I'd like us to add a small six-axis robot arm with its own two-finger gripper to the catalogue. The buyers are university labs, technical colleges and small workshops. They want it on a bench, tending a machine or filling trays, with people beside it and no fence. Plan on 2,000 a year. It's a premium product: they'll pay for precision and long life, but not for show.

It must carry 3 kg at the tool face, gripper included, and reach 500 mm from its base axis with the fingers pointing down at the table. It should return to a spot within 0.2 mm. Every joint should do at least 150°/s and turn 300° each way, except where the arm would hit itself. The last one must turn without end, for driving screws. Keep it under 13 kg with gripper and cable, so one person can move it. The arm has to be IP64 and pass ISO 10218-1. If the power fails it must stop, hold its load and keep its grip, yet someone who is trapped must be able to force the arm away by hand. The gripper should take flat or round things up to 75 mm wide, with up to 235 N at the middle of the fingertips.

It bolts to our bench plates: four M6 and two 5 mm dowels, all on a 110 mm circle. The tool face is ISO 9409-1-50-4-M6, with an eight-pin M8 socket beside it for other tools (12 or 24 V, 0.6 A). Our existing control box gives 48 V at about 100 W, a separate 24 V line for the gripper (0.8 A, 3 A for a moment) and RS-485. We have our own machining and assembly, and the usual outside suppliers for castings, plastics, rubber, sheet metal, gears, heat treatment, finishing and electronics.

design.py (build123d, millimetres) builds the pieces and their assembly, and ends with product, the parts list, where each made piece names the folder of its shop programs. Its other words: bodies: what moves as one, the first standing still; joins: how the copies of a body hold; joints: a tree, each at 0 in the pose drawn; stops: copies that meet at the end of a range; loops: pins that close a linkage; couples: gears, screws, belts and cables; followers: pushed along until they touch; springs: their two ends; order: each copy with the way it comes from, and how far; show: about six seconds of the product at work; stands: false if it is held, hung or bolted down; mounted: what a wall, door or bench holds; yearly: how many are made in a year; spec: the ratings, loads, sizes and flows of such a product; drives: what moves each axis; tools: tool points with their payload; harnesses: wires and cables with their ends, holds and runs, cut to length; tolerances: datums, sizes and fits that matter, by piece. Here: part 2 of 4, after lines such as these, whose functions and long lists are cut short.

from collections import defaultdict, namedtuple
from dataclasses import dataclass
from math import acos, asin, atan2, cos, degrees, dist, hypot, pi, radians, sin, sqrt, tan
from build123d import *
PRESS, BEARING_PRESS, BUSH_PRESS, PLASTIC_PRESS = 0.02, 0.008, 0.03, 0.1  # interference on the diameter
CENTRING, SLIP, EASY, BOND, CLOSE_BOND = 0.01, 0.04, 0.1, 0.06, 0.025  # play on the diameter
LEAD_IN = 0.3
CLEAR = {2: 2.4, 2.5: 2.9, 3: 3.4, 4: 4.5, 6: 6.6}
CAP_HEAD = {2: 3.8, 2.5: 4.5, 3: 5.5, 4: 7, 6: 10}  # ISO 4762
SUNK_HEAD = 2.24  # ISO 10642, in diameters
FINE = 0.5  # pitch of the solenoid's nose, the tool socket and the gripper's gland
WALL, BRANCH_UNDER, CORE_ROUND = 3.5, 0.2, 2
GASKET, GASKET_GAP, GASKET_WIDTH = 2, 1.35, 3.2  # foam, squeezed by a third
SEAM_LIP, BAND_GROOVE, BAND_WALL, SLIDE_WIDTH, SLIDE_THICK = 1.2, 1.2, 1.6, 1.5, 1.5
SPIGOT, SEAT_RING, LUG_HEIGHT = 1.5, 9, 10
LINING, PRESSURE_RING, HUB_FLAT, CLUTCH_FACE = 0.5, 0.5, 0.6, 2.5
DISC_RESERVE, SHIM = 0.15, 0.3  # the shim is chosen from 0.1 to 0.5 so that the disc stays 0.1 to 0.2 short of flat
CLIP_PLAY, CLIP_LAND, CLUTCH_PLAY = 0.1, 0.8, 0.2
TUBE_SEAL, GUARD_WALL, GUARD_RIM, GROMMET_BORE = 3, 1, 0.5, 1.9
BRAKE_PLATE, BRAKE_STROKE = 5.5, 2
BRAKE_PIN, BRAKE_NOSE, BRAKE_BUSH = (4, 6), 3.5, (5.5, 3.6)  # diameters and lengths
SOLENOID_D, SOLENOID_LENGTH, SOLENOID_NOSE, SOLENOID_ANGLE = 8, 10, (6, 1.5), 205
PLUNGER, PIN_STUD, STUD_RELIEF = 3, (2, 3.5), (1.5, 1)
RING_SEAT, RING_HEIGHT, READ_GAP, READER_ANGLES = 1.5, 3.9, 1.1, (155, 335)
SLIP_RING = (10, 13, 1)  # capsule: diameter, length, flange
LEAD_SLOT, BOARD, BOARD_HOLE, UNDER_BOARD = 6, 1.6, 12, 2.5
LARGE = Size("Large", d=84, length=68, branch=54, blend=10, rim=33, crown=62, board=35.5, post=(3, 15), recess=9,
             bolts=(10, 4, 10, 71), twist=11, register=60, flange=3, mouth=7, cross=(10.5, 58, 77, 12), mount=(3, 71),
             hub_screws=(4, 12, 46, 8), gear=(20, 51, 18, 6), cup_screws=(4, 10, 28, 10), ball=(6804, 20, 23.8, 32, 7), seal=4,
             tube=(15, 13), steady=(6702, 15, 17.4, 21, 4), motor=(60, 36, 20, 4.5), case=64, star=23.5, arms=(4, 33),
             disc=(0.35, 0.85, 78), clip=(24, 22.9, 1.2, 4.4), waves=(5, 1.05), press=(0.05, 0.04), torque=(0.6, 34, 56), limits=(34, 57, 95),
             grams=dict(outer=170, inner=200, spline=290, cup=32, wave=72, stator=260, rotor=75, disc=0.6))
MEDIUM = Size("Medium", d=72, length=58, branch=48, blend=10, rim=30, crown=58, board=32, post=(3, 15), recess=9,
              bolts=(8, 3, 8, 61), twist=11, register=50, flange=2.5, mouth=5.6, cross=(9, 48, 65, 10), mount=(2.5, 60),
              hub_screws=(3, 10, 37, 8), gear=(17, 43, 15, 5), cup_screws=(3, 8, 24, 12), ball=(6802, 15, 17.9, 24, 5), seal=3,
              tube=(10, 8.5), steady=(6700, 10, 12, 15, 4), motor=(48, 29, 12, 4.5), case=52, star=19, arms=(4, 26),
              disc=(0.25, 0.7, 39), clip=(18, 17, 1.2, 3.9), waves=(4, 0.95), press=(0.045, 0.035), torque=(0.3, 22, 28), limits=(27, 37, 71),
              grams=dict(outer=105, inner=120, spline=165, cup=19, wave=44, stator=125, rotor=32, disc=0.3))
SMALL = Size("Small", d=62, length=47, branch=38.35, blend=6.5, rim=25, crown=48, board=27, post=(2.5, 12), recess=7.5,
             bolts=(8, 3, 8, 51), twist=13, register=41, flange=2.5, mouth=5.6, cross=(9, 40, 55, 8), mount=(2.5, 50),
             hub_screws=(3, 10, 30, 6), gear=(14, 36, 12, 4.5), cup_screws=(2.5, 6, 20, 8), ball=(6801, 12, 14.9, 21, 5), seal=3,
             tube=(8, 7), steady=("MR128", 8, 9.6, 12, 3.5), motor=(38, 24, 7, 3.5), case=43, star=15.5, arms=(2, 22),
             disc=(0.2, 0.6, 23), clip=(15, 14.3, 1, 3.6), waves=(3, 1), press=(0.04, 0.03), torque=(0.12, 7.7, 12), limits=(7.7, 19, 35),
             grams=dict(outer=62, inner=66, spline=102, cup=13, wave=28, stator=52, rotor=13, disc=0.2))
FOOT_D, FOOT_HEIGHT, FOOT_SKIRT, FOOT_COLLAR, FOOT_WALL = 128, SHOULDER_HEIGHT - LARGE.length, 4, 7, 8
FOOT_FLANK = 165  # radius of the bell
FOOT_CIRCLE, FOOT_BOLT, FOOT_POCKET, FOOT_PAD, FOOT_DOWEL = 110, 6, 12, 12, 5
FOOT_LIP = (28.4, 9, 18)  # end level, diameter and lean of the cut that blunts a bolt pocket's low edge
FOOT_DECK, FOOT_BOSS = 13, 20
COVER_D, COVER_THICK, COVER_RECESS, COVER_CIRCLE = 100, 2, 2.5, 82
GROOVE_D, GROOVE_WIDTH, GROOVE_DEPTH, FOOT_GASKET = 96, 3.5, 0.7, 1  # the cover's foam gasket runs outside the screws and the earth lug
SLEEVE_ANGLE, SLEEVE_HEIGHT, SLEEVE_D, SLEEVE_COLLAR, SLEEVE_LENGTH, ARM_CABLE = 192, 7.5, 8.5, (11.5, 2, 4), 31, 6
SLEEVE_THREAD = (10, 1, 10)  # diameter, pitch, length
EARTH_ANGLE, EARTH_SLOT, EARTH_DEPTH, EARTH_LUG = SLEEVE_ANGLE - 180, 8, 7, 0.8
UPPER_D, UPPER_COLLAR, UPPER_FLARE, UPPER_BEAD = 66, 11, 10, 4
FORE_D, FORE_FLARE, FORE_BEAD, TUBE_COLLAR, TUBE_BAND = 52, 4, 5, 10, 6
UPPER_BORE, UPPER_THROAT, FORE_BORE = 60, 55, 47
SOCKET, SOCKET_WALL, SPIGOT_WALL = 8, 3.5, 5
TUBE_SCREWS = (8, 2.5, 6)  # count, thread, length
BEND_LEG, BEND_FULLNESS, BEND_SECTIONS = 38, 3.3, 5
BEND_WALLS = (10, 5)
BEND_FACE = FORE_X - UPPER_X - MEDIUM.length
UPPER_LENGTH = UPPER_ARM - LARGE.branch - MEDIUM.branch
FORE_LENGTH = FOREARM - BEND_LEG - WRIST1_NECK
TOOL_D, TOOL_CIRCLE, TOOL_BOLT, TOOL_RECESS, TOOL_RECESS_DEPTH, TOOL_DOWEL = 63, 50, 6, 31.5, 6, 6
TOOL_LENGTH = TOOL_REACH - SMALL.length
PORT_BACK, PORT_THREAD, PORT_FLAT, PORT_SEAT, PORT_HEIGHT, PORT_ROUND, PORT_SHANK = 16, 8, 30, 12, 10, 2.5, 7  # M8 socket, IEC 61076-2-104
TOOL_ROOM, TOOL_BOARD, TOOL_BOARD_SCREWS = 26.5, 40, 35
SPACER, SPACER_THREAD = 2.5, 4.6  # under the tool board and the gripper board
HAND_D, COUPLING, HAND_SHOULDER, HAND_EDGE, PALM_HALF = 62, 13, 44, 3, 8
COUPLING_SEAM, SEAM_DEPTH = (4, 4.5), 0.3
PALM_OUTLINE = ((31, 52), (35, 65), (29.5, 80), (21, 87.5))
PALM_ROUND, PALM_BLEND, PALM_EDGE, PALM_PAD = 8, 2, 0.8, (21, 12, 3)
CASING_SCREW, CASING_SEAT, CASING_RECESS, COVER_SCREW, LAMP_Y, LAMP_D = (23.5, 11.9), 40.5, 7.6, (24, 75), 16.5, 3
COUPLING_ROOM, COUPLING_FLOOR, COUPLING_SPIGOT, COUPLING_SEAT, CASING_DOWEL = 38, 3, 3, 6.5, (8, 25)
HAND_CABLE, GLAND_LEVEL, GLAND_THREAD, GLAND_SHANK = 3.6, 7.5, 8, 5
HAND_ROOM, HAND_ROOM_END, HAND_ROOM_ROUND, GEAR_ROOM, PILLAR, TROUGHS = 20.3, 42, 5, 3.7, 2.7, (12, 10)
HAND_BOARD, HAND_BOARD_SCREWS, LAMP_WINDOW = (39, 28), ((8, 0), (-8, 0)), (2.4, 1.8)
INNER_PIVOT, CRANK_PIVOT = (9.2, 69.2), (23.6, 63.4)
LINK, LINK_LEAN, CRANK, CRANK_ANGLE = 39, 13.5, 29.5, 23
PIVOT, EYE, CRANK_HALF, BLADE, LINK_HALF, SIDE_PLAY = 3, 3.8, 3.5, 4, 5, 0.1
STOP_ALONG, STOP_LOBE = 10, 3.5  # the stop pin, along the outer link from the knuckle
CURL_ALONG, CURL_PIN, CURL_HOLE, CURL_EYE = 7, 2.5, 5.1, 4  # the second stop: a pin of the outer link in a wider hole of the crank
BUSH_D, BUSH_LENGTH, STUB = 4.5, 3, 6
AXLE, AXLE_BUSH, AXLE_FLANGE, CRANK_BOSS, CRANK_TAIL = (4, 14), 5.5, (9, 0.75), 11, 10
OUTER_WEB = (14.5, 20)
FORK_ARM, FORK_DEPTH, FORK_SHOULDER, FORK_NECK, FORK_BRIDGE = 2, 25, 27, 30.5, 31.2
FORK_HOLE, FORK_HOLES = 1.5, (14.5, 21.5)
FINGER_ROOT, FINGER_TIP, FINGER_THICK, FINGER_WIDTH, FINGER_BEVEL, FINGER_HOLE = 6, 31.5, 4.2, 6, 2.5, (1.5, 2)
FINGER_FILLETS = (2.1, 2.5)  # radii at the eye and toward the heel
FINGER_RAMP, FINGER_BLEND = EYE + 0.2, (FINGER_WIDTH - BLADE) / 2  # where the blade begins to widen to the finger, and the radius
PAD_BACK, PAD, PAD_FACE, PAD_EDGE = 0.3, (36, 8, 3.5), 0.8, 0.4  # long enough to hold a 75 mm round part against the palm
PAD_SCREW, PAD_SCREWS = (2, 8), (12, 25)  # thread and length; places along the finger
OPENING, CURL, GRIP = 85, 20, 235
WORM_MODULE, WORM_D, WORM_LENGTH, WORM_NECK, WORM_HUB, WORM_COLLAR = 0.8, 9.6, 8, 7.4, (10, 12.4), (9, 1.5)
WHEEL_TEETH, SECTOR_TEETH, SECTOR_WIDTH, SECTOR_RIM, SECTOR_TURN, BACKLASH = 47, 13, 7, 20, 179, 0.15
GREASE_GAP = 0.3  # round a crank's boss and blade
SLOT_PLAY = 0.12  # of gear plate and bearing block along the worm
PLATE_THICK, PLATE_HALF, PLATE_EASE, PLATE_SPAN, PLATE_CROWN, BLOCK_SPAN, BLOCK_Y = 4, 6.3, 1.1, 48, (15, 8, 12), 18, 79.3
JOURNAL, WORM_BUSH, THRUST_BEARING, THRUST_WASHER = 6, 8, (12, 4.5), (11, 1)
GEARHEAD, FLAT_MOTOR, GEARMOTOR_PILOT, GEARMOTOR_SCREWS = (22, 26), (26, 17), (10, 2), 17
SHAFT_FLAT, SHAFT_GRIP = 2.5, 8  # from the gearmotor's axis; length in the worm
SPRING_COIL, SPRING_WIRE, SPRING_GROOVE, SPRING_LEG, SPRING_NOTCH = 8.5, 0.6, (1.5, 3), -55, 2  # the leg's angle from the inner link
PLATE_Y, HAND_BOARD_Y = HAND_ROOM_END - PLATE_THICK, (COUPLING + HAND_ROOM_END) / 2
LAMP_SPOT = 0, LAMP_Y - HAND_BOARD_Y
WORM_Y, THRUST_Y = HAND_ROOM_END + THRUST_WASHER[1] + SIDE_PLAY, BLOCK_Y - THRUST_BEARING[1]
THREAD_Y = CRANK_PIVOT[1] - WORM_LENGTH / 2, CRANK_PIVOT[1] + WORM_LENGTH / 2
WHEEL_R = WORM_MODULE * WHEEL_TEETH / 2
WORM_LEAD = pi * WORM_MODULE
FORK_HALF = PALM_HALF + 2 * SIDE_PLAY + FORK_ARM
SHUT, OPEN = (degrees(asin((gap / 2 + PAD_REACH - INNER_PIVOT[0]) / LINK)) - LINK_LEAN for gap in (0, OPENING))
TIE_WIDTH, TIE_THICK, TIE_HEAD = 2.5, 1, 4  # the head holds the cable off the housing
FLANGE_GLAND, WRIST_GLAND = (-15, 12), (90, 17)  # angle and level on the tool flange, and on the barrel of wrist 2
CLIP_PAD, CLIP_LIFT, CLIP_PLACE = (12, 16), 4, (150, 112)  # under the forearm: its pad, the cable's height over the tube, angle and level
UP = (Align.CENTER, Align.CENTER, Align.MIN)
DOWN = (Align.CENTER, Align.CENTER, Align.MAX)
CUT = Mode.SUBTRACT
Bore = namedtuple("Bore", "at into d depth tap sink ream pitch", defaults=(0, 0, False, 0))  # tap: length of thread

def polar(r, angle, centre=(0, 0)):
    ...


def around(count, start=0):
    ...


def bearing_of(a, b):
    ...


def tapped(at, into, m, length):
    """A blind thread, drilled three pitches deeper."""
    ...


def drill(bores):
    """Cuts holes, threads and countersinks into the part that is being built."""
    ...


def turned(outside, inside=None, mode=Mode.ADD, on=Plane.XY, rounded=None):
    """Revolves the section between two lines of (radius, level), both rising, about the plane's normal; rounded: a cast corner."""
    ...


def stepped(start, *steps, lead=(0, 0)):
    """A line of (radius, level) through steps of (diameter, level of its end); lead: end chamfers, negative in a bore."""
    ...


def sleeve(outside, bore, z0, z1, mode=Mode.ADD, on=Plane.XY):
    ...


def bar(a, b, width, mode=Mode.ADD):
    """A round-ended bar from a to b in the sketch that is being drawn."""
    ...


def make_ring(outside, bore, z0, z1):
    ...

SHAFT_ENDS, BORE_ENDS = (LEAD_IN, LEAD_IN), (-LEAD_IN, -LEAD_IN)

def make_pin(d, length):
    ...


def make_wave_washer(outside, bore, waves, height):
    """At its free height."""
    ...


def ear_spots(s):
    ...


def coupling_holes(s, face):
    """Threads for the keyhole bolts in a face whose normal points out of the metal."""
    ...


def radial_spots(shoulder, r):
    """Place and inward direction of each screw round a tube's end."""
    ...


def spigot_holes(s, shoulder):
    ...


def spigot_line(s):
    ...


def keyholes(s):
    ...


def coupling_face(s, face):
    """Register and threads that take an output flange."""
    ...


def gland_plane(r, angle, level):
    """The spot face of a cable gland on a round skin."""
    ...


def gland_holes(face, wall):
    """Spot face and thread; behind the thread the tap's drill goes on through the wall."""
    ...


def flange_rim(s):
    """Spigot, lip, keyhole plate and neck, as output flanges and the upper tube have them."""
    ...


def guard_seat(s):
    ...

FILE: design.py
def make_wave_generator(s):
    """Oval cam in its thin ball bearing, with a nose for the wire tube's seal; drawn round."""
    with BuildPart() as cam:
        turned(stepped(s.z_wave - TUBE_SEAL, (s.steady[3] + 2.5, s.z_wave), (s.gear[1] - 0.9, s.z_cup)),
               stepped(s.z_wave - TUBE_SEAL, (s.steady[3], s.z_wave), (s.seat, s.z_cup), lead=(-LEAD_IN, 0)))
        for z in (s.z_wave, s.z_cup - 1):
            sleeve(0.92 * s.gear[1] - 0.9, 0.76 * s.gear[1], z, z + 1, CUT)
    return cam.part


def make_stator(s):
    """Twelve wound teeth."""
    outside, bore, stack, head = s.motor
    with BuildPart() as stator:
        with BuildSketch(Plane.XY.offset(s.z_stack - head)):
            Circle(outside / 2 - 1.2)
            Circle(bore / 2 + 0.8, mode=CUT)
            with PolarLocations(outside / 2, 12, 15):
                Rectangle(outside - 2, 1, mode=CUT)
        extrude(amount=stack + 2 * head)
        with BuildSketch(Plane.XY.offset(s.z_stack)):
            Circle((outside - BOND) / 2)
            Circle(bore / 2, mode=CUT)
            with PolarLocations(bore / 2, 12, 15):
                Rectangle(outside - bore - 5, 1, mode=CUT)
        extrude(amount=stack)
    return stator.part


def make_rotor(s):
    """Steel yoke with ten magnets."""
    r = s.motor[1] / 2 - 0.5
    with BuildPart() as rotor:
        with BuildSketch(Plane.XY.offset(s.z_stack)):
            Circle(r)
            Circle(s.shaft / 2 + 1, mode=CUT)
            with PolarLocations(r, 10):
                Rectangle(4, 1.2, mode=CUT)
        extrude(amount=s.motor[2])
    return rotor.part


def make_lip_seal(shaft, outside, level, width):
    with BuildPart() as seal:
        sleeve(outside, shaft + PRESS, level, level + width)
        sleeve(outside - 1.5, shaft + 1.5, level, level + width - 1, CUT)
    return seal.part


def make_shaft_seal(s):
    return make_lip_seal(s.shaft, s.shaft + 6, s.z_seal, s.seal)


def make_tube_seal(s):
    """Shuts the gear's grease off from the bore of the motor shaft."""
    return make_lip_seal(s.tube[0], s.steady[3], s.z_wave - TUBE_SEAL, TUBE_SEAL)


def make_preload_spring(s):
    return make_wave_washer(s.ball[3] - 0.2, s.ball[3] - 4, *s.waves)


def make_brake_spring(s):
    """Disc spring, at its free height. It is fitted on the flat of its curve, so that wear and tolerances leave its force alone."""
    thick, height, _ = s.disc
    low, high = (thick + DISC_RESERVE - height) / 2, (thick + DISC_RESERVE + height) / 2
    with BuildPart() as spring:
        turned(stepped(low, (s.clutch, low + thick)), stepped(high - thick, (s.hub + CLUTCH_PLAY, high)))
    return spring.part


def make_friction_washer(s):
    return make_ring(s.clutch, s.hub + CLUTCH_PLAY, 0, LINING)


def make_brake_shim(s):
    return make_ring(s.clutch, s.hub + CLUTCH_PLAY, 0, SHIM)


def make_motor_ring(s):
    with BuildPart() as ring:
        turned(stepped(s.z_ring, (s.hub + 6, s.z_track)), stepped(s.z_ring, (s.hub - 0.5, s.z_ring + RING_SEAT), (s.hub + 0.5, s.z_track)))
    return ring.part


def make_output_ring(s):
    return make_ring(s.hub - 0.5, s.tube[0] + CLOSE_BOND, s.z_ring + RING_SEAT + 0.5, s.z_track)


def reader_threads(s):
    return [Bore((*polar(s.tube[0] / 2 + 4, a), s.z_reader), (0, 0, -1), 2, BOARD + 0.5) for a in READER_ANGLES]


def make_reader(s):
    """Board with a sensor over each ring, on two feet."""
    under = s.z_reader - BOARD
    with BuildPart() as reader:
        with BuildSketch(Plane.XY.offset(under)):
            Circle(s.hub / 2 + 3.5)
            bar(*ear_spots(s), 4)
            Circle(guard_seat(s) / 2, mode=CUT)
        extrude(amount=BOARD)
        with Locations([(*p, under) for p in ear_spots(s)]):
            Cylinder(2, under - s.z_brake - BRAKE_PLATE, align=DOWN)
            Cylinder(1.1, 20, mode=CUT)
        with Locations((0, s.hub / 2 + 1.5, under), (0, 1.3 - s.hub / 2, under)):
            Box(3, 2, 0.5, align=DOWN)
        with Locations([(*b.at[:2], under) for b in reader_threads(s)]):
            Cylinder(1.8, 0.5, align=DOWN)
        drill(reader_threads(s))
    return reader.part


PLUNGER_END = BRAKE_PIN[1] - BRAKE_PLATE  # above the solenoid's shoulder, pulled in
PLUNGER_THREAD = Bore((0, 0, PLUNGER_END), (0, 0, 1), PIN_STUD[0], PIN_STUD[1] + 1)


def make_solenoid():
    """Tubular pull solenoid with its return spring inside."""
    nose, length = SOLENOID_NOSE
    with BuildPart() as body:
        turned(stepped(-length, (nose, 0), (SOLENOID_D, SOLENOID_LENGTH)),
               stepped(-length, (BRAKE_PIN[0] + 0.4, PLUNGER_END + 0.3), (PLUNGER + 0.2, 4), (PLUNGER + 1.8, 5 + BRAKE_STROKE), (PLUNGER + 0.2, SOLENOID_LENGTH)))
    return body.part


def make_plunger():
    """Pulled in; the brake pin is screwed into its end."""
    with BuildPart() as plunger:
        turned(stepped(PLUNGER_END, (PLUNGER, 4 + BRAKE_STROKE), (PLUNGER + 1.5, 5 + BRAKE_STROKE), (PLUNGER, SOLENOID_LENGTH), lead=(0, LEAD_IN)))
        drill([PLUNGER_THREAD])
    return plunger.part


def make_slip_ring_body():
    s, (d, length, flange) = SMALL, SLIP_RING
    with BuildPart() as body:
        with BuildSketch(Plane.XY.offset(s.z_reader)):
            bar(*[b.at[:2] for b in reader_threads(s)], 5)
            with Locations([b.at[:2] for b in reader_threads(s)]):
                Circle(1.1, mode=CUT)
        extrude(amount=flange)
        sleeve(d, 0, s.z_reader, s.z_reader + length)
        sleeve(s.tube[1], 0, s.z_reader, s.z_reader + length - 2, CUT)
    return body.part


def make_slip_ring_rotor():
    return make_ring(SMALL.tube[1] - BOND, 0, SMALL.z_track - 5, SMALL.z_reader + SLIP_RING[1] - 2.1)


# ================================================================ foot
FOOT_TOP = Plane((0, 0, FOOT_HEIGHT), x_dir=(-1, 0, 0), z_dir=(0, 0, 1))
FOOT_BELL = (FOOT_D / 2, FOOT_SKIRT), (LARGE.r + 1, FOOT_HEIGHT - FOOT_COLLAR)  # ends of the flank's arc
INLET = (*polar(FOOT_D / 2, SLEEVE_ANGLE), SLEEVE_HEIGHT), (*polar(-1, SLEEVE_ANGLE), 0)  # where and which way the arm cable enters


def foot_skin(stock=0):
    (r0, z0), (r1, z1) = [(r + stock, z) for r, z in FOOT_BELL]
    with BuildPart() as skin:
        with BuildSketch(Plane.XZ):
            with BuildLine():
                Polyline((r1, z1), (LARGE.r + stock, FOOT_HEIGHT + stock), (0, FOOT_HEIGHT + stock), (0, -stock), (r0 + stock / 5, -stock), (r0, z0))
                RadiusArc((r0, z0), (r1, z1), -FOOT_FLANK)
            make_face()
        revolve(axis=Axis.Z)
    return skin.part


def foot_core():
    """The cast room, with a sole ring, a deck and four bosses left round it."""
    sole, deck, throat = COVER_CIRCLE / 2 - 4, FOOT_HEIGHT - FOOT_DECK, LARGE.register / 2 - 1.5
    low, high = (FOOT_D / 2 - FOOT_WALL - 0.5, FOOT_PAD + 2), (LARGE.r + 4 - FOOT_WALL, deck)
    with BuildPart() as core:
        with BuildSketch(Plane.XZ) as section:
            with BuildLine():
                Polyline(high, (throat, deck), (throat, FOOT_HEIGHT + 12), (0, FOOT_HEIGHT + 12), (0, -12), (sole, -12), (sole, low[1]), low)
                RadiusArc(low, high, FOOT_WALL - FOOT_FLANK)
            make_face()
            fillet([section.vertices().sort_by_distance((*p, 0))[0] for p in (low, high)], 3)
        revolve(axis=Axis.Z)
        with PolarLocations(FOOT_CIRCLE / 2, 4, 45):
            Cylinder(FOOT_BOSS / 2, FOOT_HEIGHT, align=UP, mode=CUT)
    return core.part


def cover_spots():
    return [polar(COVER_CIRCLE / 2, a) for a in around(4, 65)]


def earth_slot():
    """Both centres of the recess for the earth lug."""
    return polar(COVER_CIRCLE / 2 - 10, EARTH_ANGLE), polar(COVER_CIRCLE / 2, EARTH_ANGLE)


def pocket_lip(angle, depth=20):
    level, d, lean = FOOT_LIP
    down = Vector(*polar(-sin(radians(lean)), angle), -cos(radians(lean)))
    return Bore(tuple(Vector(*polar((FOOT_CIRCLE + FOOT_POCKET - d) / 2, angle), level) - down * depth), tuple(down), d, depth)


def foot_holes():
    m, pitch, length = SLEEVE_THREAD
    bolts = [polar(FOOT_CIRCLE / 2, a) for a in around(4, 45)]
    return ([Bore((*p, 0), (0, 0, 1), CLEAR[FOOT_BOLT], FOOT_PAD + 1) for p in bolts]
            + [Bore((*p, FOOT_HEIGHT - FOOT_DECK), (0, 0, -1), FOOT_POCKET, FOOT_HEIGHT - FOOT_DECK - FOOT_PAD) for p in bolts]
            + [pocket_lip(a) for a in around(4, 45)]
            + [Bore((*polar(FOOT_CIRCLE / 2, a), 0), (0, 0, 1), FOOT_DOWEL, 8, ream=True) for a in (90, 270)]
            + [tapped((*p, COVER_RECESS), (0, 0, 1), 2.5, 5) for p in cover_spots()]
            + [tapped((*earth_slot()[1], EARTH_DEPTH), (0, 0, 1), 3, 6.2),
               Bore(*INLET, ARM_CABLE + 1, (FOOT_D - COVER_CIRCLE) / 2 + 6), Bore(*INLET, m, length + 3 * pitch, tap=length + 1.5 * pitch, pitch=pitch)])


def make_foot():
    with BuildPart() as foot:
        add(foot_skin())
        add(foot_core(), mode=CUT)
        sleeve(COVER_D + 0.6, 0, 0, COVER_RECESS, CUT)
        sleeve(GROOVE_D + GROOVE_WIDTH, GROOVE_D - GROOVE_WIDTH, COVER_RECESS, COVER_RECESS + GROOVE_DEPTH, CUT)
        with BuildSketch():
            bar(*earth_slot(), EARTH_SLOT)
        extrude(amount=EARTH_DEPTH, mode=CUT)
        coupling_face(LARGE, FOOT_TOP)
        drill(foot_holes())
    return foot.part


def make_foot_gasket():
    """The cover squeezes it until it seats on the foot."""
    return make_ring(GROOVE_D + GASKET_WIDTH, GROOVE_D - GASKET_WIDTH, 0, FOOT_GASKET)


def cover_holes():
    return [Bore((*p, 0), (0, 0, 1), CLEAR[2.5], COVER_THICK + 0.5, sink=SUNK_HEAD * 2.5) for p in cover_spots()]


def make_foot_cover():
    """Closes the foot from below."""
    with BuildPart() as cover:
        Cylinder(COVER_D / 2, COVER_THICK, align=UP)
        drill(cover_holes())
    return cover.part


def make_cable_sleeve():
    """Screwed gland with a bend protector, drawn as one piece."""
    (m, _, length), (collar, rim, neck) = SLEEVE_THREAD, SLEEVE_COLLAR
    with BuildPart() as gland:
        turned(stepped(-length, (m, 0), (collar, rim), lead=(0.5, 0)) + [(SLEEVE_D / 2, neck), (SLEEVE_D / 2 - 0.3, SLEEVE_LENGTH)], rounded=(SLEEVE_D / 2, neck))
        fillet(rims_at(gland, rim, SLEEVE_LENGTH), 0.8)
        sleeve(ARM_CABLE, 0, -length, SLEEVE_LENGTH, CUT)
    return gland.part


# ================================================================ tubes and elbow bend
def collar_lines(s, end):
    """A tube's end with its band groove and its socket, rising to the level of the end."""
    groove = end - SEAM_LIP
    return (stepped(end - TUBE_COLLAR, (s.d, groove - TUBE_BAND), (s.d - 2 * BAND_GROOVE, groove), (s.d, end)),
            stepped(end - SOCKET - 0.3, (s.d - 2 * SOCKET_WALL, end), lead=(0, -LEAD_IN)))


def end_plane(level):
    return Plane((0, 0, level), x_dir=(1, 0, 0), z_dir=(0, 0, -1))


def collar_holes(s, end):
    m = TUBE_SCREWS[1]
    return [Bore(at, into, CLEAR[m], SOCKET_WALL, sink=SUNK_HEAD * m) for at, into in radial_spots(end, s.r - BAND_GROOVE - 0.15)]


def upper_tube_lines():
    collar, socket = collar_lines(MEDIUM, UPPER_LENGTH)
    flare = UPPER_COLLAR + UPPER_FLARE
    return (stepped(-SPIGOT, *flange_rim(LARGE), (LARGE.d, UPPER_COLLAR), lead=(LEAD_IN, 0)) + stepped(flare, (UPPER_D, collar[0][1] - 4)) + collar,
            stepped(-SPIGOT, (UPPER_THROAT, flare - 5)) + stepped(flare, (UPPER_BORE, socket[0][1])) + socket)


def rims_at(part, *levels):
    return [e for e in part.edges().filter_by(GeomType.CIRCLE) if any(abs(e.arc_center.Z - z) < 0.01 for z in levels)]


def make_upper_tube():
    with BuildPart() as tube:
        turned(*upper_tube_lines())
        fillet(rims_at(tube, UPPER_COLLAR), UPPER_BEAD)
        extrude(keyholes(LARGE), LARGE.flange, mode=CUT)
        drill(collar_holes(MEDIUM, end_plane(UPPER_LENGTH)))
    return tube.part


def forearm_tube_lines():
    collar, socket = collar_lines(SMALL, FORE_LENGTH)
    halves = [(FORE_D / 2, collar[0][1] - FORE_FLARE)] + collar, [(FORE_BORE / 2, socket[0][1])] + socket
    return [[(r, FORE_LENGTH - z) for r, z in half[::-1]] + half for half in halves]


def forearm_tube_holes():
    return collar_holes(SMALL, Plane.XY) + collar_holes(SMALL, end_plane(FORE_LENGTH))


def make_forearm_tube():
    with BuildPart() as tube:
        turned(*forearm_tube_lines())
        fillet(rims_at(tube, TUBE_COLLAR, FORE_LENGTH - TUBE_COLLAR), FORE_BEAD)
        drill(forearm_tube_holes())
    return tube.part


BEND_COUPLING = Plane((-BEND_FACE, 0, 0), x_dir=(0, 0, 1), z_dir=(-1, 0, 0))
BEND_SHOULDER = Plane((0, -BEND_LEG, 0), x_dir=(0, 0, 1), z_dir=(0, -1, 0))
BEND_THROATS = MEDIUM.register - 3, SMALL.d - 2 * (SOCKET_WALL + SPIGOT_WALL)


def bend_body(inset=0):
    """Sections fanned about the inner corner, from the elbow's diameter to the forearm's."""
    with BuildPart() as body:
        for k in range(BEND_SECTIONS + 1):
            turn = radians(90 * k / BEND_SECTIONS)
            c, s = abs(cos(turn)), sin(turn)
            near = (BEND_LEG - MEDIUM.r) * c * c + (BEND_FACE - SMALL.r) * s * s
            far = ((c / (BEND_LEG + MEDIUM.r)) ** BEND_FULLNESS + (s / (BEND_FACE + SMALL.r)) ** BEND_FULLNESS) ** (-1 / BEND_FULLNESS)
            middle = Vector(-BEND_FACE, -BEND_LEG) + Vector(s, c) * (near + far) / 2
            with BuildSketch(Plane(middle, x_dir=(-s, -c, 0), z_dir=(c, -s, 0))):
                Ellipse((far - near) / 2 - inset, MEDIUM.r * c * c + SMALL.r * s * s - inset - 0.05)
        loft()
    return body.part


def bend_core():
    """The cast room, behind a thick wall at each end."""
    with BuildPart() as core:
        add(bend_body(WALL))
        for end, wall in zip((BEND_COUPLING, BEND_SHOULDER), BEND_WALLS):
            split(bisect_by=end.offset(-wall), keep=Keep.BOTTOM)
        for end, wall, throat in zip((BEND_COUPLING, BEND_SHOULDER), BEND_WALLS, BEND_THROATS):
            sleeve(throat, 0, -wall - 1, 2 * SOCKET, on=end)
    return core.part

def make_elbow_bend():
    with BuildPart() as bend:
        add(bend_body())
        turned(spigot_line(SMALL), on=BEND_SHOULDER)
        add(bend_core(), mode=CUT)
        coupling_face(MEDIUM, BEND_COUPLING)
        drill(spigot_holes(SMALL, BEND_SHOULDER))
    return bend.part


# ================================================================ tool flange: z from the joint's output face to the tool face, y up
TOOL_BACK = Plane((0, 0, 0), x_dir=(0, 1, 0), z_dir=(0, 0, -1))
FLANGE_OUTLET = gland_plane(TOOL_D / 2, *FLANGE_GLAND)


def tool_flange_lines():
    """Outside, and the room behind and the recess in front."""
    return (stepped(0, (TOOL_D, TOOL_LENGTH), lead=(0.5, 0.8)),
            stepped(0, (SMALL.register, TOOL_ROOM), lead=(-LEAD_IN, 0)),
            stepped(TOOL_LENGTH - TOOL_RECESS_DEPTH, (TOOL_RECESS, TOOL_LENGTH), lead=(0, -0.5)))


def tool_spots():
    return [polar(TOOL_CIRCLE / 2, a) for a in around(4, 45)]


def tool_board_spots():
    return [polar(TOOL_BOARD_SCREWS / 2, a) for a in around(2)]


def tool_flange_holes():
    return (coupling_holes(SMALL, TOOL_BACK)
            + [tapped((*p, TOOL_LENGTH), (0, 0, -1), TOOL_BOLT, 11) for p in tool_spots()]
            + [Bore((0, TOOL_CIRCLE / 2, TOOL_LENGTH), (0, 0, -1), TOOL_DOWEL, 6.5, ream=True)])


def flange_outlet_holes():
    return gland_holes(FLANGE_OUTLET, (TOOL_D - SMALL.register) / 2)


def tool_jig_holes():
    return ([tapped((*p, TOOL_ROOM), (0, 0, 1), 2, SPACER_THREAD) for p in tool_board_spots()]
            + [Bore((0, PORT_FLAT, TOOL_LENGTH - PORT_BACK), (0, -1, 0), PORT_THREAD, 13, tap=11.5, pitch=FINE)])


def make_tool_flange():
    outside, room, recess = tool_flange_lines()
    with BuildPart() as flange:
        turned(outside)
        turned(room, mode=CUT)
        turned(recess, mode=CUT)
        with Locations((0, PORT_FLAT, TOOL_LENGTH - PORT_BACK)):
            Box(TOOL_D, 5, PORT_SEAT, align=(Align.CENTER, Align.MIN, Align.CENTER), mode=CUT)
        drill(tool_flange_holes() + tool_jig_holes() + flange_outlet_holes())
    return flange.part


def make_tool_socket():
    """Eight-pin M8 panel socket under its dust cap."""
    with BuildPart() as socket:
        turned(stepped(-PORT_SHANK, (PORT_THREAD, 0), (9, 2), (10, PORT_HEIGHT), lead=(LEAD_IN, 0)))
        fillet(rims_at(socket, PORT_HEIGHT), PORT_ROUND)
        with BuildSketch():
            RegularPolygon(5, 6, major_radius=False)
        extrude(amount=1.5)
    return socket.part


def make_tool_board():
    with BuildPart() as board:
        with BuildSketch():
            Circle(TOOL_BOARD / 2)
            with Locations(tool_board_spots()):
                Circle(1.1, mode=CUT)
        extrude(amount=BOARD)
    return board.part


def make_board_spacer():
    return make_ring(4.5, 2.2, 0, SPACER)


def tie_eye(tie):
    """The plane of a tie's small loop; the cable lies along its normal."""
    level = -polar(tie.r, tie.angle)[0] * tan(radians(tie.lean))
    return Plane((*polar(tie.r + TIE_HEAD + HAND_CABLE / 2, tie.angle), level), x_dir=(*polar(1, tie.angle), 0),
                 z_dir=(*polar(sin(radians(tie.skew)), tie.angle + 90), cos(radians(tie.skew))))


def cable_eye(plane, lift):
    """Adds a loop round the cable, on a neck, to the tie or clip that is being built."""
    with BuildSketch(plane) as eye:
        Circle(HAND_CABLE / 2 + TIE_THICK)
        Rectangle(lift - TIE_THICK / 2, TIE_HEAD, align=(Align.MAX, Align.CENTER))
        Circle(HAND_CABLE / 2, mode=CUT)
    extrude(eye.sketch, TIE_HEAD / 2, both=True)


def make_cable_tie(tie):
    """Double-loop tie: one loop is drawn tight round a housing, the other round the cable, and the head stands between them."""
    slant = Plane(Rot(0, tie.lean, 0))
    with BuildPart() as strap:
        sleeve(2 * (tie.r + TIE_THICK), 2 * tie.r, -tie.r, tie.r)
        split(bisect_by=slant.offset(TIE_WIDTH / 2), keep=Keep.BOTTOM)
        split(bisect_by=slant.offset(-TIE_WIDTH / 2), keep=Keep.TOP)
        cable_eye(tie_eye(tie), TIE_HEAD + HAND_CABLE / 2)
    return strap.part


def make_cable_clip():
    """Its pad is bent to the forearm's tube."""
    with BuildPart() as clip:
        sleeve(FORE_D + 2 * TIE_THICK, FORE_D, -CLIP_PAD[1] / 2, CLIP_PAD[1] / 2)
        Box(FORE_D, *CLIP_PAD, align=(Align.MIN, Align.CENTER, Align.CENTER), mode=Mode.INTERSECT)
        cable_eye(Plane((FORE_D / 2 + CLIP_LIFT, 0, 0)), CLIP_LIFT)
    return clip.part


# ================================================================ gripper
KNUCKLE = polar(CRANK, CRANK_ANGLE, CRANK_PIVOT)
INNER_TIP = polar(LINK, 90 - LINK_LEAN, INNER_PIVOT)
OUTER_TIP = polar(LINK, 90 - LINK_LEAN, CRANK_PIVOT)
OUTER_LINK, OUTER_ANGLE = dist(KNUCKLE, OUTER_TIP), bearing_of(KNUCKLE, OUTER_TIP)
HEEL = (CRANK_PIVOT[0] - INNER_PIVOT[0], CRANK_PIVOT[1] - INNER_PIVOT[1])  # the carrier's outer eye, from its inner one
STOP = polar(EYE + PIVOT / 2, OUTER_ANGLE - CRANK_ANGLE + 90, polar(STOP_ALONG, OUTER_ANGLE - CRANK_ANGLE, (CRANK, 0)))  # on the crank
CURL_EAR = polar(CURL_ALONG, OUTER_ANGLE - CRANK_ANGLE, (CRANK, 0))  # on the crank
CURL_STOP = polar(CURL_ALONG, CURL - 2 * degrees(asin((CURL_HOLE - CURL_PIN) / 4 / CURL_ALONG)))  # on the outer link
TIGHT, RUNNING = PIVOT - PRESS, PIVOT + 0.05  # bores for a pin that is held, and for one that turns


def hand_coupling_lines():
    """z from the tool face; the spigot is that of ISO 9409-1-50-4-M6, and the gearmotor reaches through it."""
    return (stepped(-COUPLING_SPIGOT, (TOOL_RECESS - SLIP, 0), (HAND_D, COUPLING), lead=(0.5, LEAD_IN)),
            stepped(-COUPLING_SPIGOT, (FLAT_MOTOR[0] + 1, COUPLING_FLOOR), (COUPLING_ROOM, COUPLING), lead=(0, -LEAD_IN)))


def casing_spots():
    return [(x * CASING_SCREW[0], y * CASING_SCREW[1]) for y in (1, -1) for x in (1, -1)]


def casing_dowel_spots():
    return [(-side * CASING_DOWEL[0], side * CASING_DOWEL[1]) for side in (1, -1)]


def hand_coupling_holes():
    down = (0, 0, -1)
    return ([Bore((*p, COUPLING), down, d, depth) for d, depth in ((CLEAR[TOOL_BOLT], COUPLING + 0.5), (CAP_HEAD[TOOL_BOLT] + 0.4, COUPLING - COUPLING_SEAT)) for p in tool_spots()]
            + [tapped((*p, COUPLING), down, 4, COUPLING + 1.5) for p in casing_spots()]
            + [Bore((*p, COUPLING), down, TIGHT, 5.6, ream=True) for p in casing_dowel_spots()]
            + [Bore((0, TOOL_CIRCLE / 2, 0), (0, 0, 1), TOOL_DOWEL - PRESS, 6, ream=True),
               Bore((HAND_D / 2, 0, GLAND_LEVEL), (-1, 0, 0), GLAND_THREAD, 14, tap=6, pitch=FINE)])


def make_hand_coupling():
    with BuildPart() as coupling:
        turned(*hand_coupling_lines())
        sleeve(HAND_D + 1, HAND_D - 2 * SEAM_DEPTH, *COUPLING_SEAM, CUT)
        drill(hand_coupling_holes())
    return coupling.part


def make_gland():
    with BuildPart() as gland:
        with BuildSketch():
            RegularPolygon(4.5, 6, major_radius=False)
        extrude(amount=2)
        turned(stepped(-GLAND_SHANK, (GLAND_THREAD, 0), (7, 3.5), lead=(LEAD_IN, 1)))
        Cylinder(HAND_CABLE / 2, 20, mode=CUT)
    return gland.part


def make_light_pipe():
    return make_pin(LAMP_D - BOND, HAND_D / 2 - HAND_ROOM + LEAD_IN)


def make_hand_board():
    with BuildPart() as board:
        with BuildSketch():
            RectangleRounded(*HAND_BOARD, HAND_ROOM_ROUND - 1)
            with Locations(HAND_BOARD_SCREWS):
                Circle(1.1, mode=CUT)
            with Locations(LAMP_SPOT):
                SlotOverall(*LAMP_WINDOW, rotation=90, mode=CUT)
        extrude(amount=BOARD)
    return board.part


def palm_outline():
    right = [(HAND_D / 2, HAND_SHOULDER + PALM_BLEND), *PALM_OUTLINE]
    with BuildSketch() as outline:
        Polygon(*right, *[(-x, y) for x, y in right[::-1]], align=None)
        fillet([v for v in outline.vertices() if v.Y > right[0][1] + 1], PALM_ROUND)
    return outline.sketch


def palm_plate():
    with BuildPart() as palm:
        extrude(palm_outline(), PALM_HALF)
        chamfer(palm.edges().group_by(Axis.Z)[-1].sort_by(Axis.Y)[1:], PALM_EDGE)
    return palm.part


FLANGE_SEAT = (SECTOR_WIDTH + SIDE_PLAY) / 2 + AXLE_FLANGE[1]  # level under an axle bush's flange


def casing_holes(side):
    """side: 1 for the upper half, -1 for the lower; each is drawn with its parting face down."""
    up, down, ahead = (0, 0, 1), (0, 0, -1), (0, 1, 0)
    leg = polar(SPRING_COIL / 2, 90 - LINK_LEAN + SPRING_LEG, INNER_PIVOT)
    holes = [Bore((CASING_DOWEL[0], COUPLING, CASING_DOWEL[1]), ahead, RUNNING, 6, ream=True)]
    for x in (1, -1):
        cover, axle, screw = (x * COVER_SCREW[0], COVER_SCREW[1]), (x * CRANK_PIVOT[0], CRANK_PIVOT[1], GEAR_ROOM), x * CASING_SCREW[0]
        holes += [Bore((x * leg[0], leg[1], GEAR_ROOM), up, 0.8, PALM_HALF - GEAR_ROOM - SPRING_GROOVE[1] + 0.3),
                  Bore((x * INNER_PIVOT[0], INNER_PIVOT[1], GEAR_ROOM), up, TIGHT, PALM_HALF - GEAR_ROOM + 1, ream=True),
                  Bore(axle, up, AXLE_FLANGE[0] + 0.5, FLANGE_SEAT - GEAR_ROOM), Bore(axle, up, AXLE_BUSH, AXLE[1] / 2 + 0.2 - GEAR_ROOM, ream=True),
                  Bore((screw, COUPLING, CASING_SCREW[1]), ahead, CLEAR[4], CASING_SEAT - COUPLING + 0.5),
                  Bore((screw, HAND_SHOULDER + PALM_BLEND, CASING_SCREW[1]), (0, -1, 0), CASING_RECESS, HAND_SHOULDER + PALM_BLEND - CASING_SEAT),
                  Bore((*cover, PALM_HALF), down, CLEAR[2.5], PALM_HALF + 0.5, sink=SUNK_HEAD * 2.5) if side > 0 else tapped((*cover, 0), up, 2.5, PALM_HALF + 1)]
    if side > 0:
        holes += [Bore((0, LAMP_Y, HAND_D / 2), down, LAMP_D, HAND_D / 2 - HAND_ROOM + 0.5),
                  *[tapped((x, HAND_BOARD_Y + y, HAND_ROOM), up, 2, SPACER_THREAD) for x, y in HAND_BOARD_SCREWS]]
    return holes


EDGE_ARC, EDGE_PILOT = (28, 152), 2  # the shoulder's round runs out beside the palm, about the cutter's pilot
TOOTH = 360 / WHEEL_TEETH
SECTOR_SPAN = -SECTOR_TEETH * TOOTH / 2, SECTOR_TEETH * TOOTH / 2  # from gap to gap
CENTRES, THROAT = WHEEL_R + WORM_D / 2, WORM_D / 2 - WORM_MODULE
SECTOR_TURNS = {"right": SECTOR_TURN, "left": SECTOR_TURN + TOOTH / 2}  # on their cranks: the worm's two sides are half a lead apart
TROUGH_ENDS = THREAD_Y[1] - 1, THRUST_Y


def fan(radius, start, end):
    """A piece of a disc about the origin."""
    with BuildSketch() as piece:
        with BuildLine():
            Polyline(polar(radius, end), (0, 0), polar(radius, start))
            CenterArc((0, 0), radius, start, end - start)
        make_face()
    return piece.sketch


def gear_room():
    """What the sectors sweep; a pillar stands in it for each cover screw, and the cranks' bosses shut its grease in."""
    (x, y), r = CRANK_PIVOT, SECTOR_RIM + 0.4
    ends = CRANK_ANGLE + SECTOR_TURNS["right"] + SECTOR_SPAN[0] - OPEN - 1.5, CRANK_ANGLE + SECTOR_TURNS["left"] + SECTOR_SPAN[1] - SHUT + 1.5
    swept = fan(r, *ends)
    with BuildSketch() as room:
        with Locations(CRANK_PIVOT):
            add(swept)
            Circle(CRANK_BOSS / 2 + GREASE_GAP)
        with Locations(COVER_SCREW):
            Circle(PILLAR, mode=CUT)
        corners = [polar(r, a, CRANK_PIVOT) for a in ends] + [(COVER_SCREW[0], COVER_SCREW[1] + side * PILLAR) for side in (1, -1)]
        fillet([room.vertices().sort_by_distance((*p, 0))[0] for p in corners], 1.6)
        with Locations((0, y)):
            Rectangle(x, 2 * (THRUST_Y + 2 - y))
        mirror(about=Plane.YZ)
    return room.sketch


def crank_slots():
    """What the cranks' blades sweep."""
    (x, y), outside, boss = CRANK_PIVOT, HAND_D / 2 + 10, CRANK_BOSS / 2
    with BuildSketch() as slots:
        Polygon((x, y - boss), (outside, y - 20.5), (outside, y + 25.5), (x, y + boss), align=None)
        mirror(about=Plane.YZ)
    return slots.sketch


def plate_slots():
    """Closed slots that hold gear plate and bearing block all round, and the thrust bearing's room."""
    with BuildSketch() as slots:
        for span, front in ((PLATE_SPAN, HAND_ROOM_END), (BLOCK_SPAN, BLOCK_Y + PLATE_THICK)):
            with Locations((0, front)):
                RectangleRounded(span, PLATE_THICK + SLOT_PLAY, 1.6, align=(Align.CENTER, Align.MAX))
        with Locations((0, THRUST_Y - 0.8)):
            RectangleRounded(THRUST_BEARING[0] + 0.8, THRUST_BEARING[1] + 3, 1.6, align=(Align.CENTER, Align.MIN))
    return slots.sketch


def shoulder_round():
    """What is rounded off the shoulder's edge, with a run-out at each end."""
    r, proud = HAND_D / 2, 0.01
    with BuildPart() as waste:
        for angle, hand in zip(EDGE_ARC, (1, -1)):
            with BuildSketch(Plane(Rot(0, 0, angle) * Pos(r + 2 * proud, 0, 2 * proud) * Plane.XZ.location)) as section:
                Rectangle(HAND_EDGE, HAND_EDGE, align=Align.MAX)
                with Locations((-HAND_EDGE - proud, -HAND_EDGE - proud)):
                    Circle(HAND_EDGE, mode=CUT)
            revolve(section.sketch, Axis((*polar(r + EDGE_PILOT, angle), 0), (0, 0, hand)), 90)
            if hand > 0:
                revolve(section.sketch, Axis.Z, EDGE_ARC[1] - EDGE_ARC[0])
    return waste.part


def make_casing(side):
    r = HAND_D / 2
    shoulder = Plane((0, HAND_SHOULDER, 0), x_dir=(-1, 0, 0), z_dir=(0, 1, 0))
    with BuildPart() as casing:
        with BuildSketch(shoulder.offset(PALM_BLEND)):
            Circle(r)
            split(bisect_by=Plane.XZ, keep=Keep.BOTTOM)
        extrude(amount=COUPLING - HAND_SHOULDER - PALM_BLEND)
        with BuildSketch(Plane.YZ) as rebate:
            with Locations((HAND_SHOULDER, PALM_HALF)):
                Rectangle(r, r, align=(Align.MIN, Align.MIN))
            fillet(rebate.vertices().sort_by_distance((HAND_SHOULDER, PALM_HALF, 0))[0], PALM_BLEND)
        extrude(amount=r, both=True, mode=CUT)
        add(shoulder * shoulder_round(), mode=CUT)
        add(palm_plate())
        # room for motor and board
        with BuildSketch():
            with Locations((0, HAND_ROOM_END)):
                RectangleRounded(2 * HAND_ROOM, HAND_ROOM_END, HAND_ROOM_ROUND, align=(Align.CENTER, Align.MAX))
        extrude(amount=HAND_ROOM, mode=CUT)
        # rooms for the gears and their bearings
        for size, end in zip(TROUGHS, TROUGH_ENDS):
            with BuildSketch():
                bar((0, HAND_BOARD_Y), (0, end), size)
                split(bisect_by=Plane.YZ)
            revolve(axis=Axis.Y, mode=CUT)
        extrude(gear_room(), GEAR_ROOM, dir=(0, 0, 1), mode=CUT)
        extrude(crank_slots(), BLADE / 2 + GREASE_GAP, dir=(0, 0, 1), mode=CUT)
        extrude(plate_slots(), PLATE_HALF, mode=CUT)
        # grooves for the finger springs
        for x in (1, -1):
            sleeve(SPRING_COIL + SPRING_GROOVE[0], SPRING_COIL - SPRING_GROOVE[0], -SPRING_GROOVE[1], 0, CUT, Plane((x * INNER_PIVOT[0], INNER_PIVOT[1], PALM_HALF)))
        drill(casing_holes(side))
    return casing.part


def gearmotor_threads():
    return [Bore((*polar(GEARMOTOR_SCREWS / 2, a), 0), (0, 0, -1), 2, 5) for a in around(4, 45)]


def gear_plate_holes():
    """z along the worm, from the gearmotor's face."""
    down = (0, 0, -1)
    return [Bore((0, 0, PLATE_THICK), down, JOURNAL + 0.5, PLATE_THICK + 0.5), Bore((0, 0, 0), (0, 0, 1), GEARMOTOR_PILOT[0], GEARMOTOR_PILOT[1] + 0.2),
            *[Bore((*b.at[:2], PLATE_THICK), down, CLEAR[2], PLATE_THICK + 0.5, sink=SUNK_HEAD * 2) for b in gearmotor_threads()]]


def ease_ends(plate):
    """Chamfers that clear the round corners of a slot."""
    edges = plate.edges().filter_by(Axis.Y).group_by(Axis.X)
    chamfer(edges[0] + edges[-1], PLATE_EASE)


def make_gear_plate():
    """Carries the gearmotor, and takes the worm's thrust when the fingers grip outward."""
    foot, top, high = PLATE_CROWN
    half = [((PLATE_SPAN - SLIP) / 2, PLATE_HALF - SLIP / 2), (foot, PLATE_HALF - SLIP / 2), (top, high)]
    half += [(-x, y) for x, y in half[::-1]]
    with BuildPart() as plate:
        with BuildSketch() as outline:
            Polygon(*half, *[(-x, -y) for x, y in half], align=None)
            fillet([v for v in outline.vertices() if abs(v.X) < foot + 1], 5.2)
        extrude(amount=PLATE_THICK)
        ease_ends(plate)
        drill(gear_plate_holes())
    return plate.part


def bearing_block_holes():
    return [Bore((0, 0, PLATE_THICK), (0, 0, -1), WORM_BUSH, PLATE_THICK + 1, ream=True)]


def make_bearing_block():
    """Carries the worm's tip, and passes the thrust of a grip to both halves of the casing."""
    with BuildPart() as block:
        Box(BLOCK_SPAN - SLIP, 2 * PLATE_HALF - SLIP, PLATE_THICK, align=UP)
        ease_ends(block)
        drill(bearing_block_holes())
    return block.part


def make_bush(outside, bore, length):
    with BuildPart() as bush:
        turned(stepped(-length / 2, (outside + PRESS, length / 2), lead=SHAFT_ENDS), stepped(-length / 2, (bore, length / 2)))
    return bush.part


def make_axle_bush():
    (flange, thick), end = AXLE_FLANGE, BUSH_LENGTH - AXLE_FLANGE[1]
    with BuildPart() as bush:
        turned(stepped(-thick, (flange, 0), (AXLE_BUSH + PRESS, end), lead=(0, LEAD_IN)), stepped(-thick, (AXLE[0] + SLIP, end), lead=(-LEAD_IN, 0)))
    return bush.part


def make_thrust_washer():
    return make_ring(THRUST_WASHER[0], JOURNAL + 0.2, 0, THRUST_WASHER[1])


def make_thrust_ring(turning):
    """A race of the thrust bearing."""
    (outside, height), race = THRUST_BEARING, 1.5
    with BuildPart() as ring:
        sleeve(outside - 0.2, JOURNAL, 0, race) if turning else sleeve(outside, JOURNAL + 0.2, height - race, height)
        with Locations((0, 0, height / 2)):
            Torus((outside + JOURNAL) / 4, 1 if turning else 1.02, mode=Mode.ADD if turning else CUT)
    return ring.part


def make_gearmotor():
    pilot, proud = GEARMOTOR_PILOT
    with BuildPart() as motor:
        turned(stepped(-GEARHEAD[1] - FLAT_MOTOR[1], (FLAT_MOTOR[0], -GEARHEAD[1]), (GEARHEAD[0], 0), (pilot - SLIP, proud), lead=(1, LEAD_IN)))
        drill(gearmotor_threads() + [Bore((0, 0, proud), (0, 0, -1), JOURNAL + 0.05, 8)])
    return motor.part


def flatted(play=0):
    """Section of the gearmotor's shaft."""
    with BuildSketch() as section:
        Circle((JOURNAL - play) / 2)
        split(bisect_by=Plane.YZ.offset(SHAFT_FLAT - play / 2), keep=Keep.BOTTOM)
    return section.sketch


def make_gearmotor_shaft():
    with BuildPart() as shaft:
        sleeve(JOURNAL - SLIP, 0, -5.9, WORM_Y - PLATE_Y - 0.3)
        extrude(flatted(SLIP), WORM_Y - PLATE_Y + SHAFT_GRIP)
        chamfer(shaft.edges().group_by(Axis.Z)[-1], LEAD_IN)
    return shaft.part


def worm_line(stock=0):
    """z along the gripper: hub, thread, collar and journal."""
    return stepped(WORM_Y, (WORM_HUB[0], THREAD_Y[0]), (WORM_D + 2 * WORM_MODULE, THREAD_Y[1]), (WORM_COLLAR[0], THRUST_Y),
                   (JOURNAL - PRESS + 2 * stock, BLOCK_Y + PLATE_THICK - 0.3), lead=SHAFT_ENDS)


WORM_NECKS = (WORM_Y + WORM_HUB[1], THREAD_Y[0]), (THREAD_Y[1], THRUST_Y - WORM_COLLAR[1])
WORM_SOCKET = SHAFT_GRIP + 1, SHAFT_GRIP + 2.5  # depth of the broach and of the drill
WORM_ROOT = WORM_D / 2 - 1.25 * WORM_MODULE
WORM_GROOVE = WORM_LEAD / 2 - 2.5 * WORM_MODULE * tan(radians(20))  # width at the root


def make_worm():
    """Single start, right hand. It slides on the flat of the gearmotor's shaft, which so bears no thrust."""
    high = 2.6 * WORM_MODULE
    wide = WORM_GROOVE / 2 + high * tan(radians(20))
    with BuildPart() as groove:
        with BuildLine():
            Helix(WORM_LEAD, WORM_LEAD, WORM_D / 2)
        with BuildSketch(Plane.XZ):
            Polygon((WORM_ROOT, -WORM_GROOVE / 2), (WORM_ROOT + high, -wide), (WORM_ROOT + high, wide), (WORM_ROOT, WORM_GROOVE / 2), align=None)
        sweep(is_frenet=True)
    with BuildPart() as worm:
        turned(worm_line(), on=Plane(Rot(0, 0, 100)))
        for neck in WORM_NECKS:
            sleeve(2 * WORM_D, WORM_NECK, *neck, CUT)
        for k in range(int(THREAD_Y[0] / WORM_LEAD - 0.5), int(THREAD_Y[1] / WORM_LEAD + 1.5)):
            add(Pos(0, 0, k * WORM_LEAD) * groove.part, mode=CUT)
        extrude(Pos(0, 0, WORM_Y) * flatted(), WORM_SOCKET[0], mode=CUT)
        drill([Bore((0, 0, WORM_Y), (0, 0, 1), 2 * SHAFT_FLAT - 0.1, WORM_SOCKET[1], sink=JOURNAL + 2 * LEAD_IN)])
    return worm.part


def pivot_holes(top, *holes):
    return [Bore((*p, top), (0, 0, -1), d, 2 * top + 1, ream=True) for p, d in holes]


def tail_spot(side):
    """Where the crank's tail ends in its sector."""
    return polar(CRANK_TAIL, 180 - SECTOR_TURNS[side])


def sector_holes(side):
    return pivot_holes(SECTOR_WIDTH / 2, ((0, 0), AXLE[0] - PRESS), (tail_spot(side), TIGHT))


def sector_pocket(side):
    with BuildSketch(Plane.XY.offset(-BLADE / 2)) as pocket:
        Circle(CRANK_BOSS / 2 + 2)
        bar((0, 0), tail_spot(side), 2 * CRANK_HALF + EASY)
    return pocket.sketch


def sector_blank(side):
    """The sector without throat and teeth: notched for the pillar and the gear room's corners, and pocketed for the crank's boss and tail."""
    pillar = polar(dist(CRANK_PIVOT, COVER_SCREW), bearing_of(CRANK_PIVOT, COVER_SCREW) + OPEN - CRANK_ANGLE - SECTOR_TURNS[side])
    rim = fan(SECTOR_RIM, *SECTOR_SPAN)
    with BuildPart() as blank:
        with BuildSketch() as outline:
            add(rim)
            Circle(CRANK_BOSS / 2)
            with Locations([polar(CRANK_BOSS / 2 + 2, hand * (SECTOR_SPAN[1] + 8)) for hand in (1, -1)]):
                Circle(2.1, mode=CUT)
            with Locations(pillar):
                Circle(PILLAR + 0.9, mode=CUT)
        extrude(amount=SECTOR_WIDTH / 2, both=True)
        extrude(sector_pocket(side), SECTOR_WIDTH, mode=CUT)
    return blank.part


def gap_flank(z, side, count=5):
    """A flank of the gap on the x axis, from its root outward: what the worm's section at level z generates as it rolls like a rack."""
    pitch_r, rise, lean = WORM_D / 2, WORM_LEAD / 2 / pi, tan(radians(20))
    deep, points = sqrt((pitch_r + 1.25 * WORM_MODULE) ** 2 - z * z), []
    for k in range(count):
        u = deep + (WORM_ROOT - 0.1 - deep) * k / (count - 1)  # from the worm's axis
        r = hypot(u, z)
        flank = rise * atan2(z, u) + side * (WORM_LEAD / 4 + BACKLASH / 2 - (r - pitch_r) * lean)
        touch = (u - pitch_r) / (rise * z / r ** 2 + side * lean * u / r)
        points.append(polar(hypot(CENTRES - u, touch), degrees(atan2(touch, CENTRES - u) - (touch - flank) / WHEEL_R)))
    return points


def tooth_gap():
    """Lofted through seven levels, with a rounded root."""
    with BuildPart() as gap:
        for z in [k * (SECTOR_WIDTH + 0.2) / 6 for k in range(-3, 4)]:
            low, high = (gap_flank(z, side) for side in (-1, 1))
            with BuildSketch(Plane.XY.offset(z)):
                with BuildLine():
                    Spline(low)
                    Line(low[-1], high[-1])
                    Spline(high[::-1])
                    SagittaArc(high[0], low[0], -0.1 * WORM_MODULE)
                make_face()
        loft()
    return gap.part


def make_sector(side):
    """Throated bronze teeth that wrap the right-hand worm and touch it along lines, two teeth at a time."""
    gap = tooth_gap()
    with BuildPart() as sector:
        add(sector_blank(side))
        Torus(CENTRES, THROAT, rotation=(0, 0, 180), mode=CUT)
        with PolarLocations(0, SECTOR_TEETH + 1, SECTOR_SPAN[0], (SECTOR_TEETH + 1) * TOOTH):
            add(gap, mode=CUT)
        drill(sector_holes(side))
    return sector.part


def crank_holes():
    return (pivot_holes(BLADE / 2, (STOP, TIGHT), ((-CRANK_TAIL, 0), TIGHT), ((CRANK, 0), BUSH_D), (CURL_EAR, CURL_HOLE))
            + [Bore((0, 0, SECTOR_WIDTH / 2), (0, 0, -1), AXLE[0] - PRESS, (SECTOR_WIDTH + BLADE) / 2 + 1, ream=True)])


def make_crank():
    with BuildPart() as crank:
        with BuildSketch() as outline:
            bar((-CRANK_TAIL, 0), (CRANK, 0), 2 * CRANK_HALF)
            Circle(CRANK_BOSS / 2)
            bar(STOP, (STOP[0], 0), 2 * STOP_LOBE - 0.4)
            for end in (STOP, (CRANK, 0)):
                bar(end, CURL_EAR, 2 * STOP_LOBE - 0.5)
            with Locations(CURL_EAR):
                Circle(CURL_EYE)
            Polygon((STOP[0], 0), (CRANK, 0), CURL_EAR, STOP, align=None)
            fillet([outline.vertices().sort_by_distance((STOP[0] - STOP_LOBE, CRANK_HALF, 0))[0], *[v for v in outline.vertices() if abs(v.X) < CRANK_BOSS / 2]], 3.2)
        extrude(amount=BLADE / 2, both=True)
        Cylinder(AXLE_FLANGE[0] / 2, SECTOR_WIDTH / 2, align=UP)
        drill(crank_holes())
    return crank.part


def clevis(x0, x1, half):
    """Cuts a slot with round corners through the link that is being built."""
    with BuildSketch(Plane.XZ) as slot:
        with Locations(((x0 + x1) / 2, 0)):
            RectangleRounded(x1 - x0, 2 * half, 1.6)
    extrude(slot.sketch, 2 * EYE, both=True, mode=CUT)


def outer_link_holes():
    return pivot_holes(LINK_HALF, ((0, 0), TIGHT), ((OUTER_LINK, 0), TIGHT), (CURL_STOP, CURL_PIN - PRESS))


def make_outer_link():
    with BuildPart() as link:
        with BuildSketch():
            bar((0, 0), (OUTER_LINK, 0), 2 * EYE)
        extrude(amount=LINK_HALF, both=True)
        clevis(-2 * EYE, OUTER_WEB[0], BLADE / 2 + SIDE_PLAY)
        clevis(OUTER_WEB[1], OUTER_LINK + 2 * EYE, BLADE / 2 + SIDE_PLAY)
        drill(outer_link_holes())
    return link.part


def inner_link_holes():
    """The eyes, the open notch for the springs' legs, and the small holes in both arms."""
    notch = polar((SPRING_NOTCH - SPRING_WIRE) / 2, SPRING_LEG - 90, polar(SPRING_COIL / 2, SPRING_LEG))
    return [*pivot_holes(FORK_HALF, ((0, 0), BUSH_D), ((LINK, 0), TIGHT)), Bore((*notch, FORK_HALF), (0, 0, -1), SPRING_NOTCH, 2 * FORK_HALF + 0.5),
            *[Bore((x, 0, z * FORK_HALF), (0, 0, -z), FORK_HOLE, FORK_ARM + 0.5) for z in (1, -1) for x in FORK_HOLES]]

def make_inner_link():
    """A fork that straddles the palm."""
    side = [(-2 * EYE, FORK_HALF), (FORK_SHOULDER, FORK_HALF), (FORK_NECK, LINK_HALF), (LINK + 2 * EYE, LINK_HALF)]
    with BuildPart() as link:
        with BuildSketch():
            bar((0, 0), (LINK, 0), 2 * EYE)
        extrude(amount=FORK_HALF + 1, both=True)
        with BuildSketch(Plane.XZ) as flank:
            Polygon(*[(x, -z) for x, z in side], *side[::-1], align=None)
            fillet([v for v in flank.vertices() if 0 < v.X < LINK], 2)
        extrude(amount=2 * EYE, both=True, mode=Mode.INTERSECT)
        clevis(-2 * EYE, FORK_DEPTH, FORK_HALF - FORK_ARM)
        clevis(FORK_BRIDGE, LINK + 2 * EYE, BLADE / 2 + SIDE_PLAY)
        drill(inner_link_holes())
    return link.part


FINGER_BACK = FINGER_THICK - PAD_BACK


def pad_screw_spots():
    """The heads lie in the pad, under its rubber face; the tips show on the finger's back."""
    return [(-PAD_BACK - PAD[2], y, 0) for y in PAD_SCREWS]


def carrier_holes():
    """The eyes, the threads for the pad, and the small hole between them."""
    inward = (-1, 0, 0)
    return (pivot_holes(FINGER_WIDTH / 2, ((0, 0), BUSH_D), (HEEL, BUSH_D))
            + [tapped((FINGER_BACK, y, 0), inward, PAD_SCREW[0], FINGER_THICK + 1) for y in PAD_SCREWS]
            + [Bore((FINGER_BACK + 0.5, sum(PAD_SCREWS) / 2, 0), inward, *FINGER_HOLE)])


def make_carrier():
    """Fingertip carrier, about its inner eye: a thin straight finger on the bar that joins both eyes."""
    with BuildPart() as carrier:
        with BuildSketch() as outline:
            with Locations((-PAD_BACK, 0)):
                Rectangle(FINGER_THICK, FINGER_TIP, align=Align.MIN)
            bar((0, 0), HEEL, 2 * EYE)
            chamfer(outline.vertices().sort_by_distance((FINGER_BACK, FINGER_TIP, 0))[0], FINGER_BEVEL)
            for x, size in zip((-PAD_BACK, FINGER_BACK), FINGER_FILLETS):
                fillet(outline.vertices().sort_by_distance((x, EYE, 0))[0], size)
        extrude(amount=FINGER_WIDTH / 2, both=True)
        with BuildSketch(Plane.YZ):
            with Locations([(FINGER_RAMP + FINGER_BLEND, side * (BLADE + FINGER_WIDTH) / 2) for side in (1, -1)]):
                RectangleRounded(FINGER_TIP, FINGER_WIDTH, FINGER_BLEND, align=(Align.MAX, Align.CENTER))
        extrude(amount=FINGER_TIP, both=True, mode=CUT)
        drill(carrier_holes())
    return carrier.part


def pad_holes():
    m = PAD_SCREW[0]
    return [Bore((y - FINGER_ROOT - PAD[0] / 2, 0, 0), (0, 0, 1), CLEAR[m], PAD[2] + 0.5, sink=SUNK_HEAD * m) for y in PAD_SCREWS]


def make_tile(length, width, thick):
    with BuildPart() as tile:
        with BuildSketch():
            RectangleRounded(length, width, 1.5)
        extrude(amount=thick)
    return tile.part


def make_finger_pad():
    with BuildPart() as pad:
        add(make_tile(*PAD))
        chamfer(pad.edges().group_by(Axis.Z)[-1], PAD_EDGE)
        drill(pad_holes())
    return pad.part


def make_pad_face():
    return make_tile(*PAD[:2], PAD_FACE)


def make_palm_pad():
    return make_tile(*PALM_PAD)


SPRING_TIPS = -1.1, SPRING_GROOVE[1] + FORK_ARM  # levels at which the legs end


def make_finger_spring():
    with BuildPart() as spring:
        sleeve(SPRING_COIL + SPRING_WIRE + 0.1, SPRING_COIL - SPRING_WIRE - 0.1, 0, SPRING_GROOVE[1])
        sleeve(SPRING_WIRE, 0, *SPRING_TIPS, on=Plane((SPRING_COIL / 2, 0, 0)))
    return spring.part


# ================================================================ pieces
GREY, BLUE, BLACK, BRIGHT = "#66676c paint", "#62aed6 plastic", "#1d1c1c anodised aluminium", "aluminium"
PIECES = {}


def made(name, material, finish, **more):
    PIECES[name] = {"folder": name.lower().replace(" ", "_"), "material": material, "finish": finish, **more}


def bought(name, what, material, finish, grams, **more):
    PIECES[name] = {"bought": what, "material": material, "finish": finish, "grams": grams, **more}
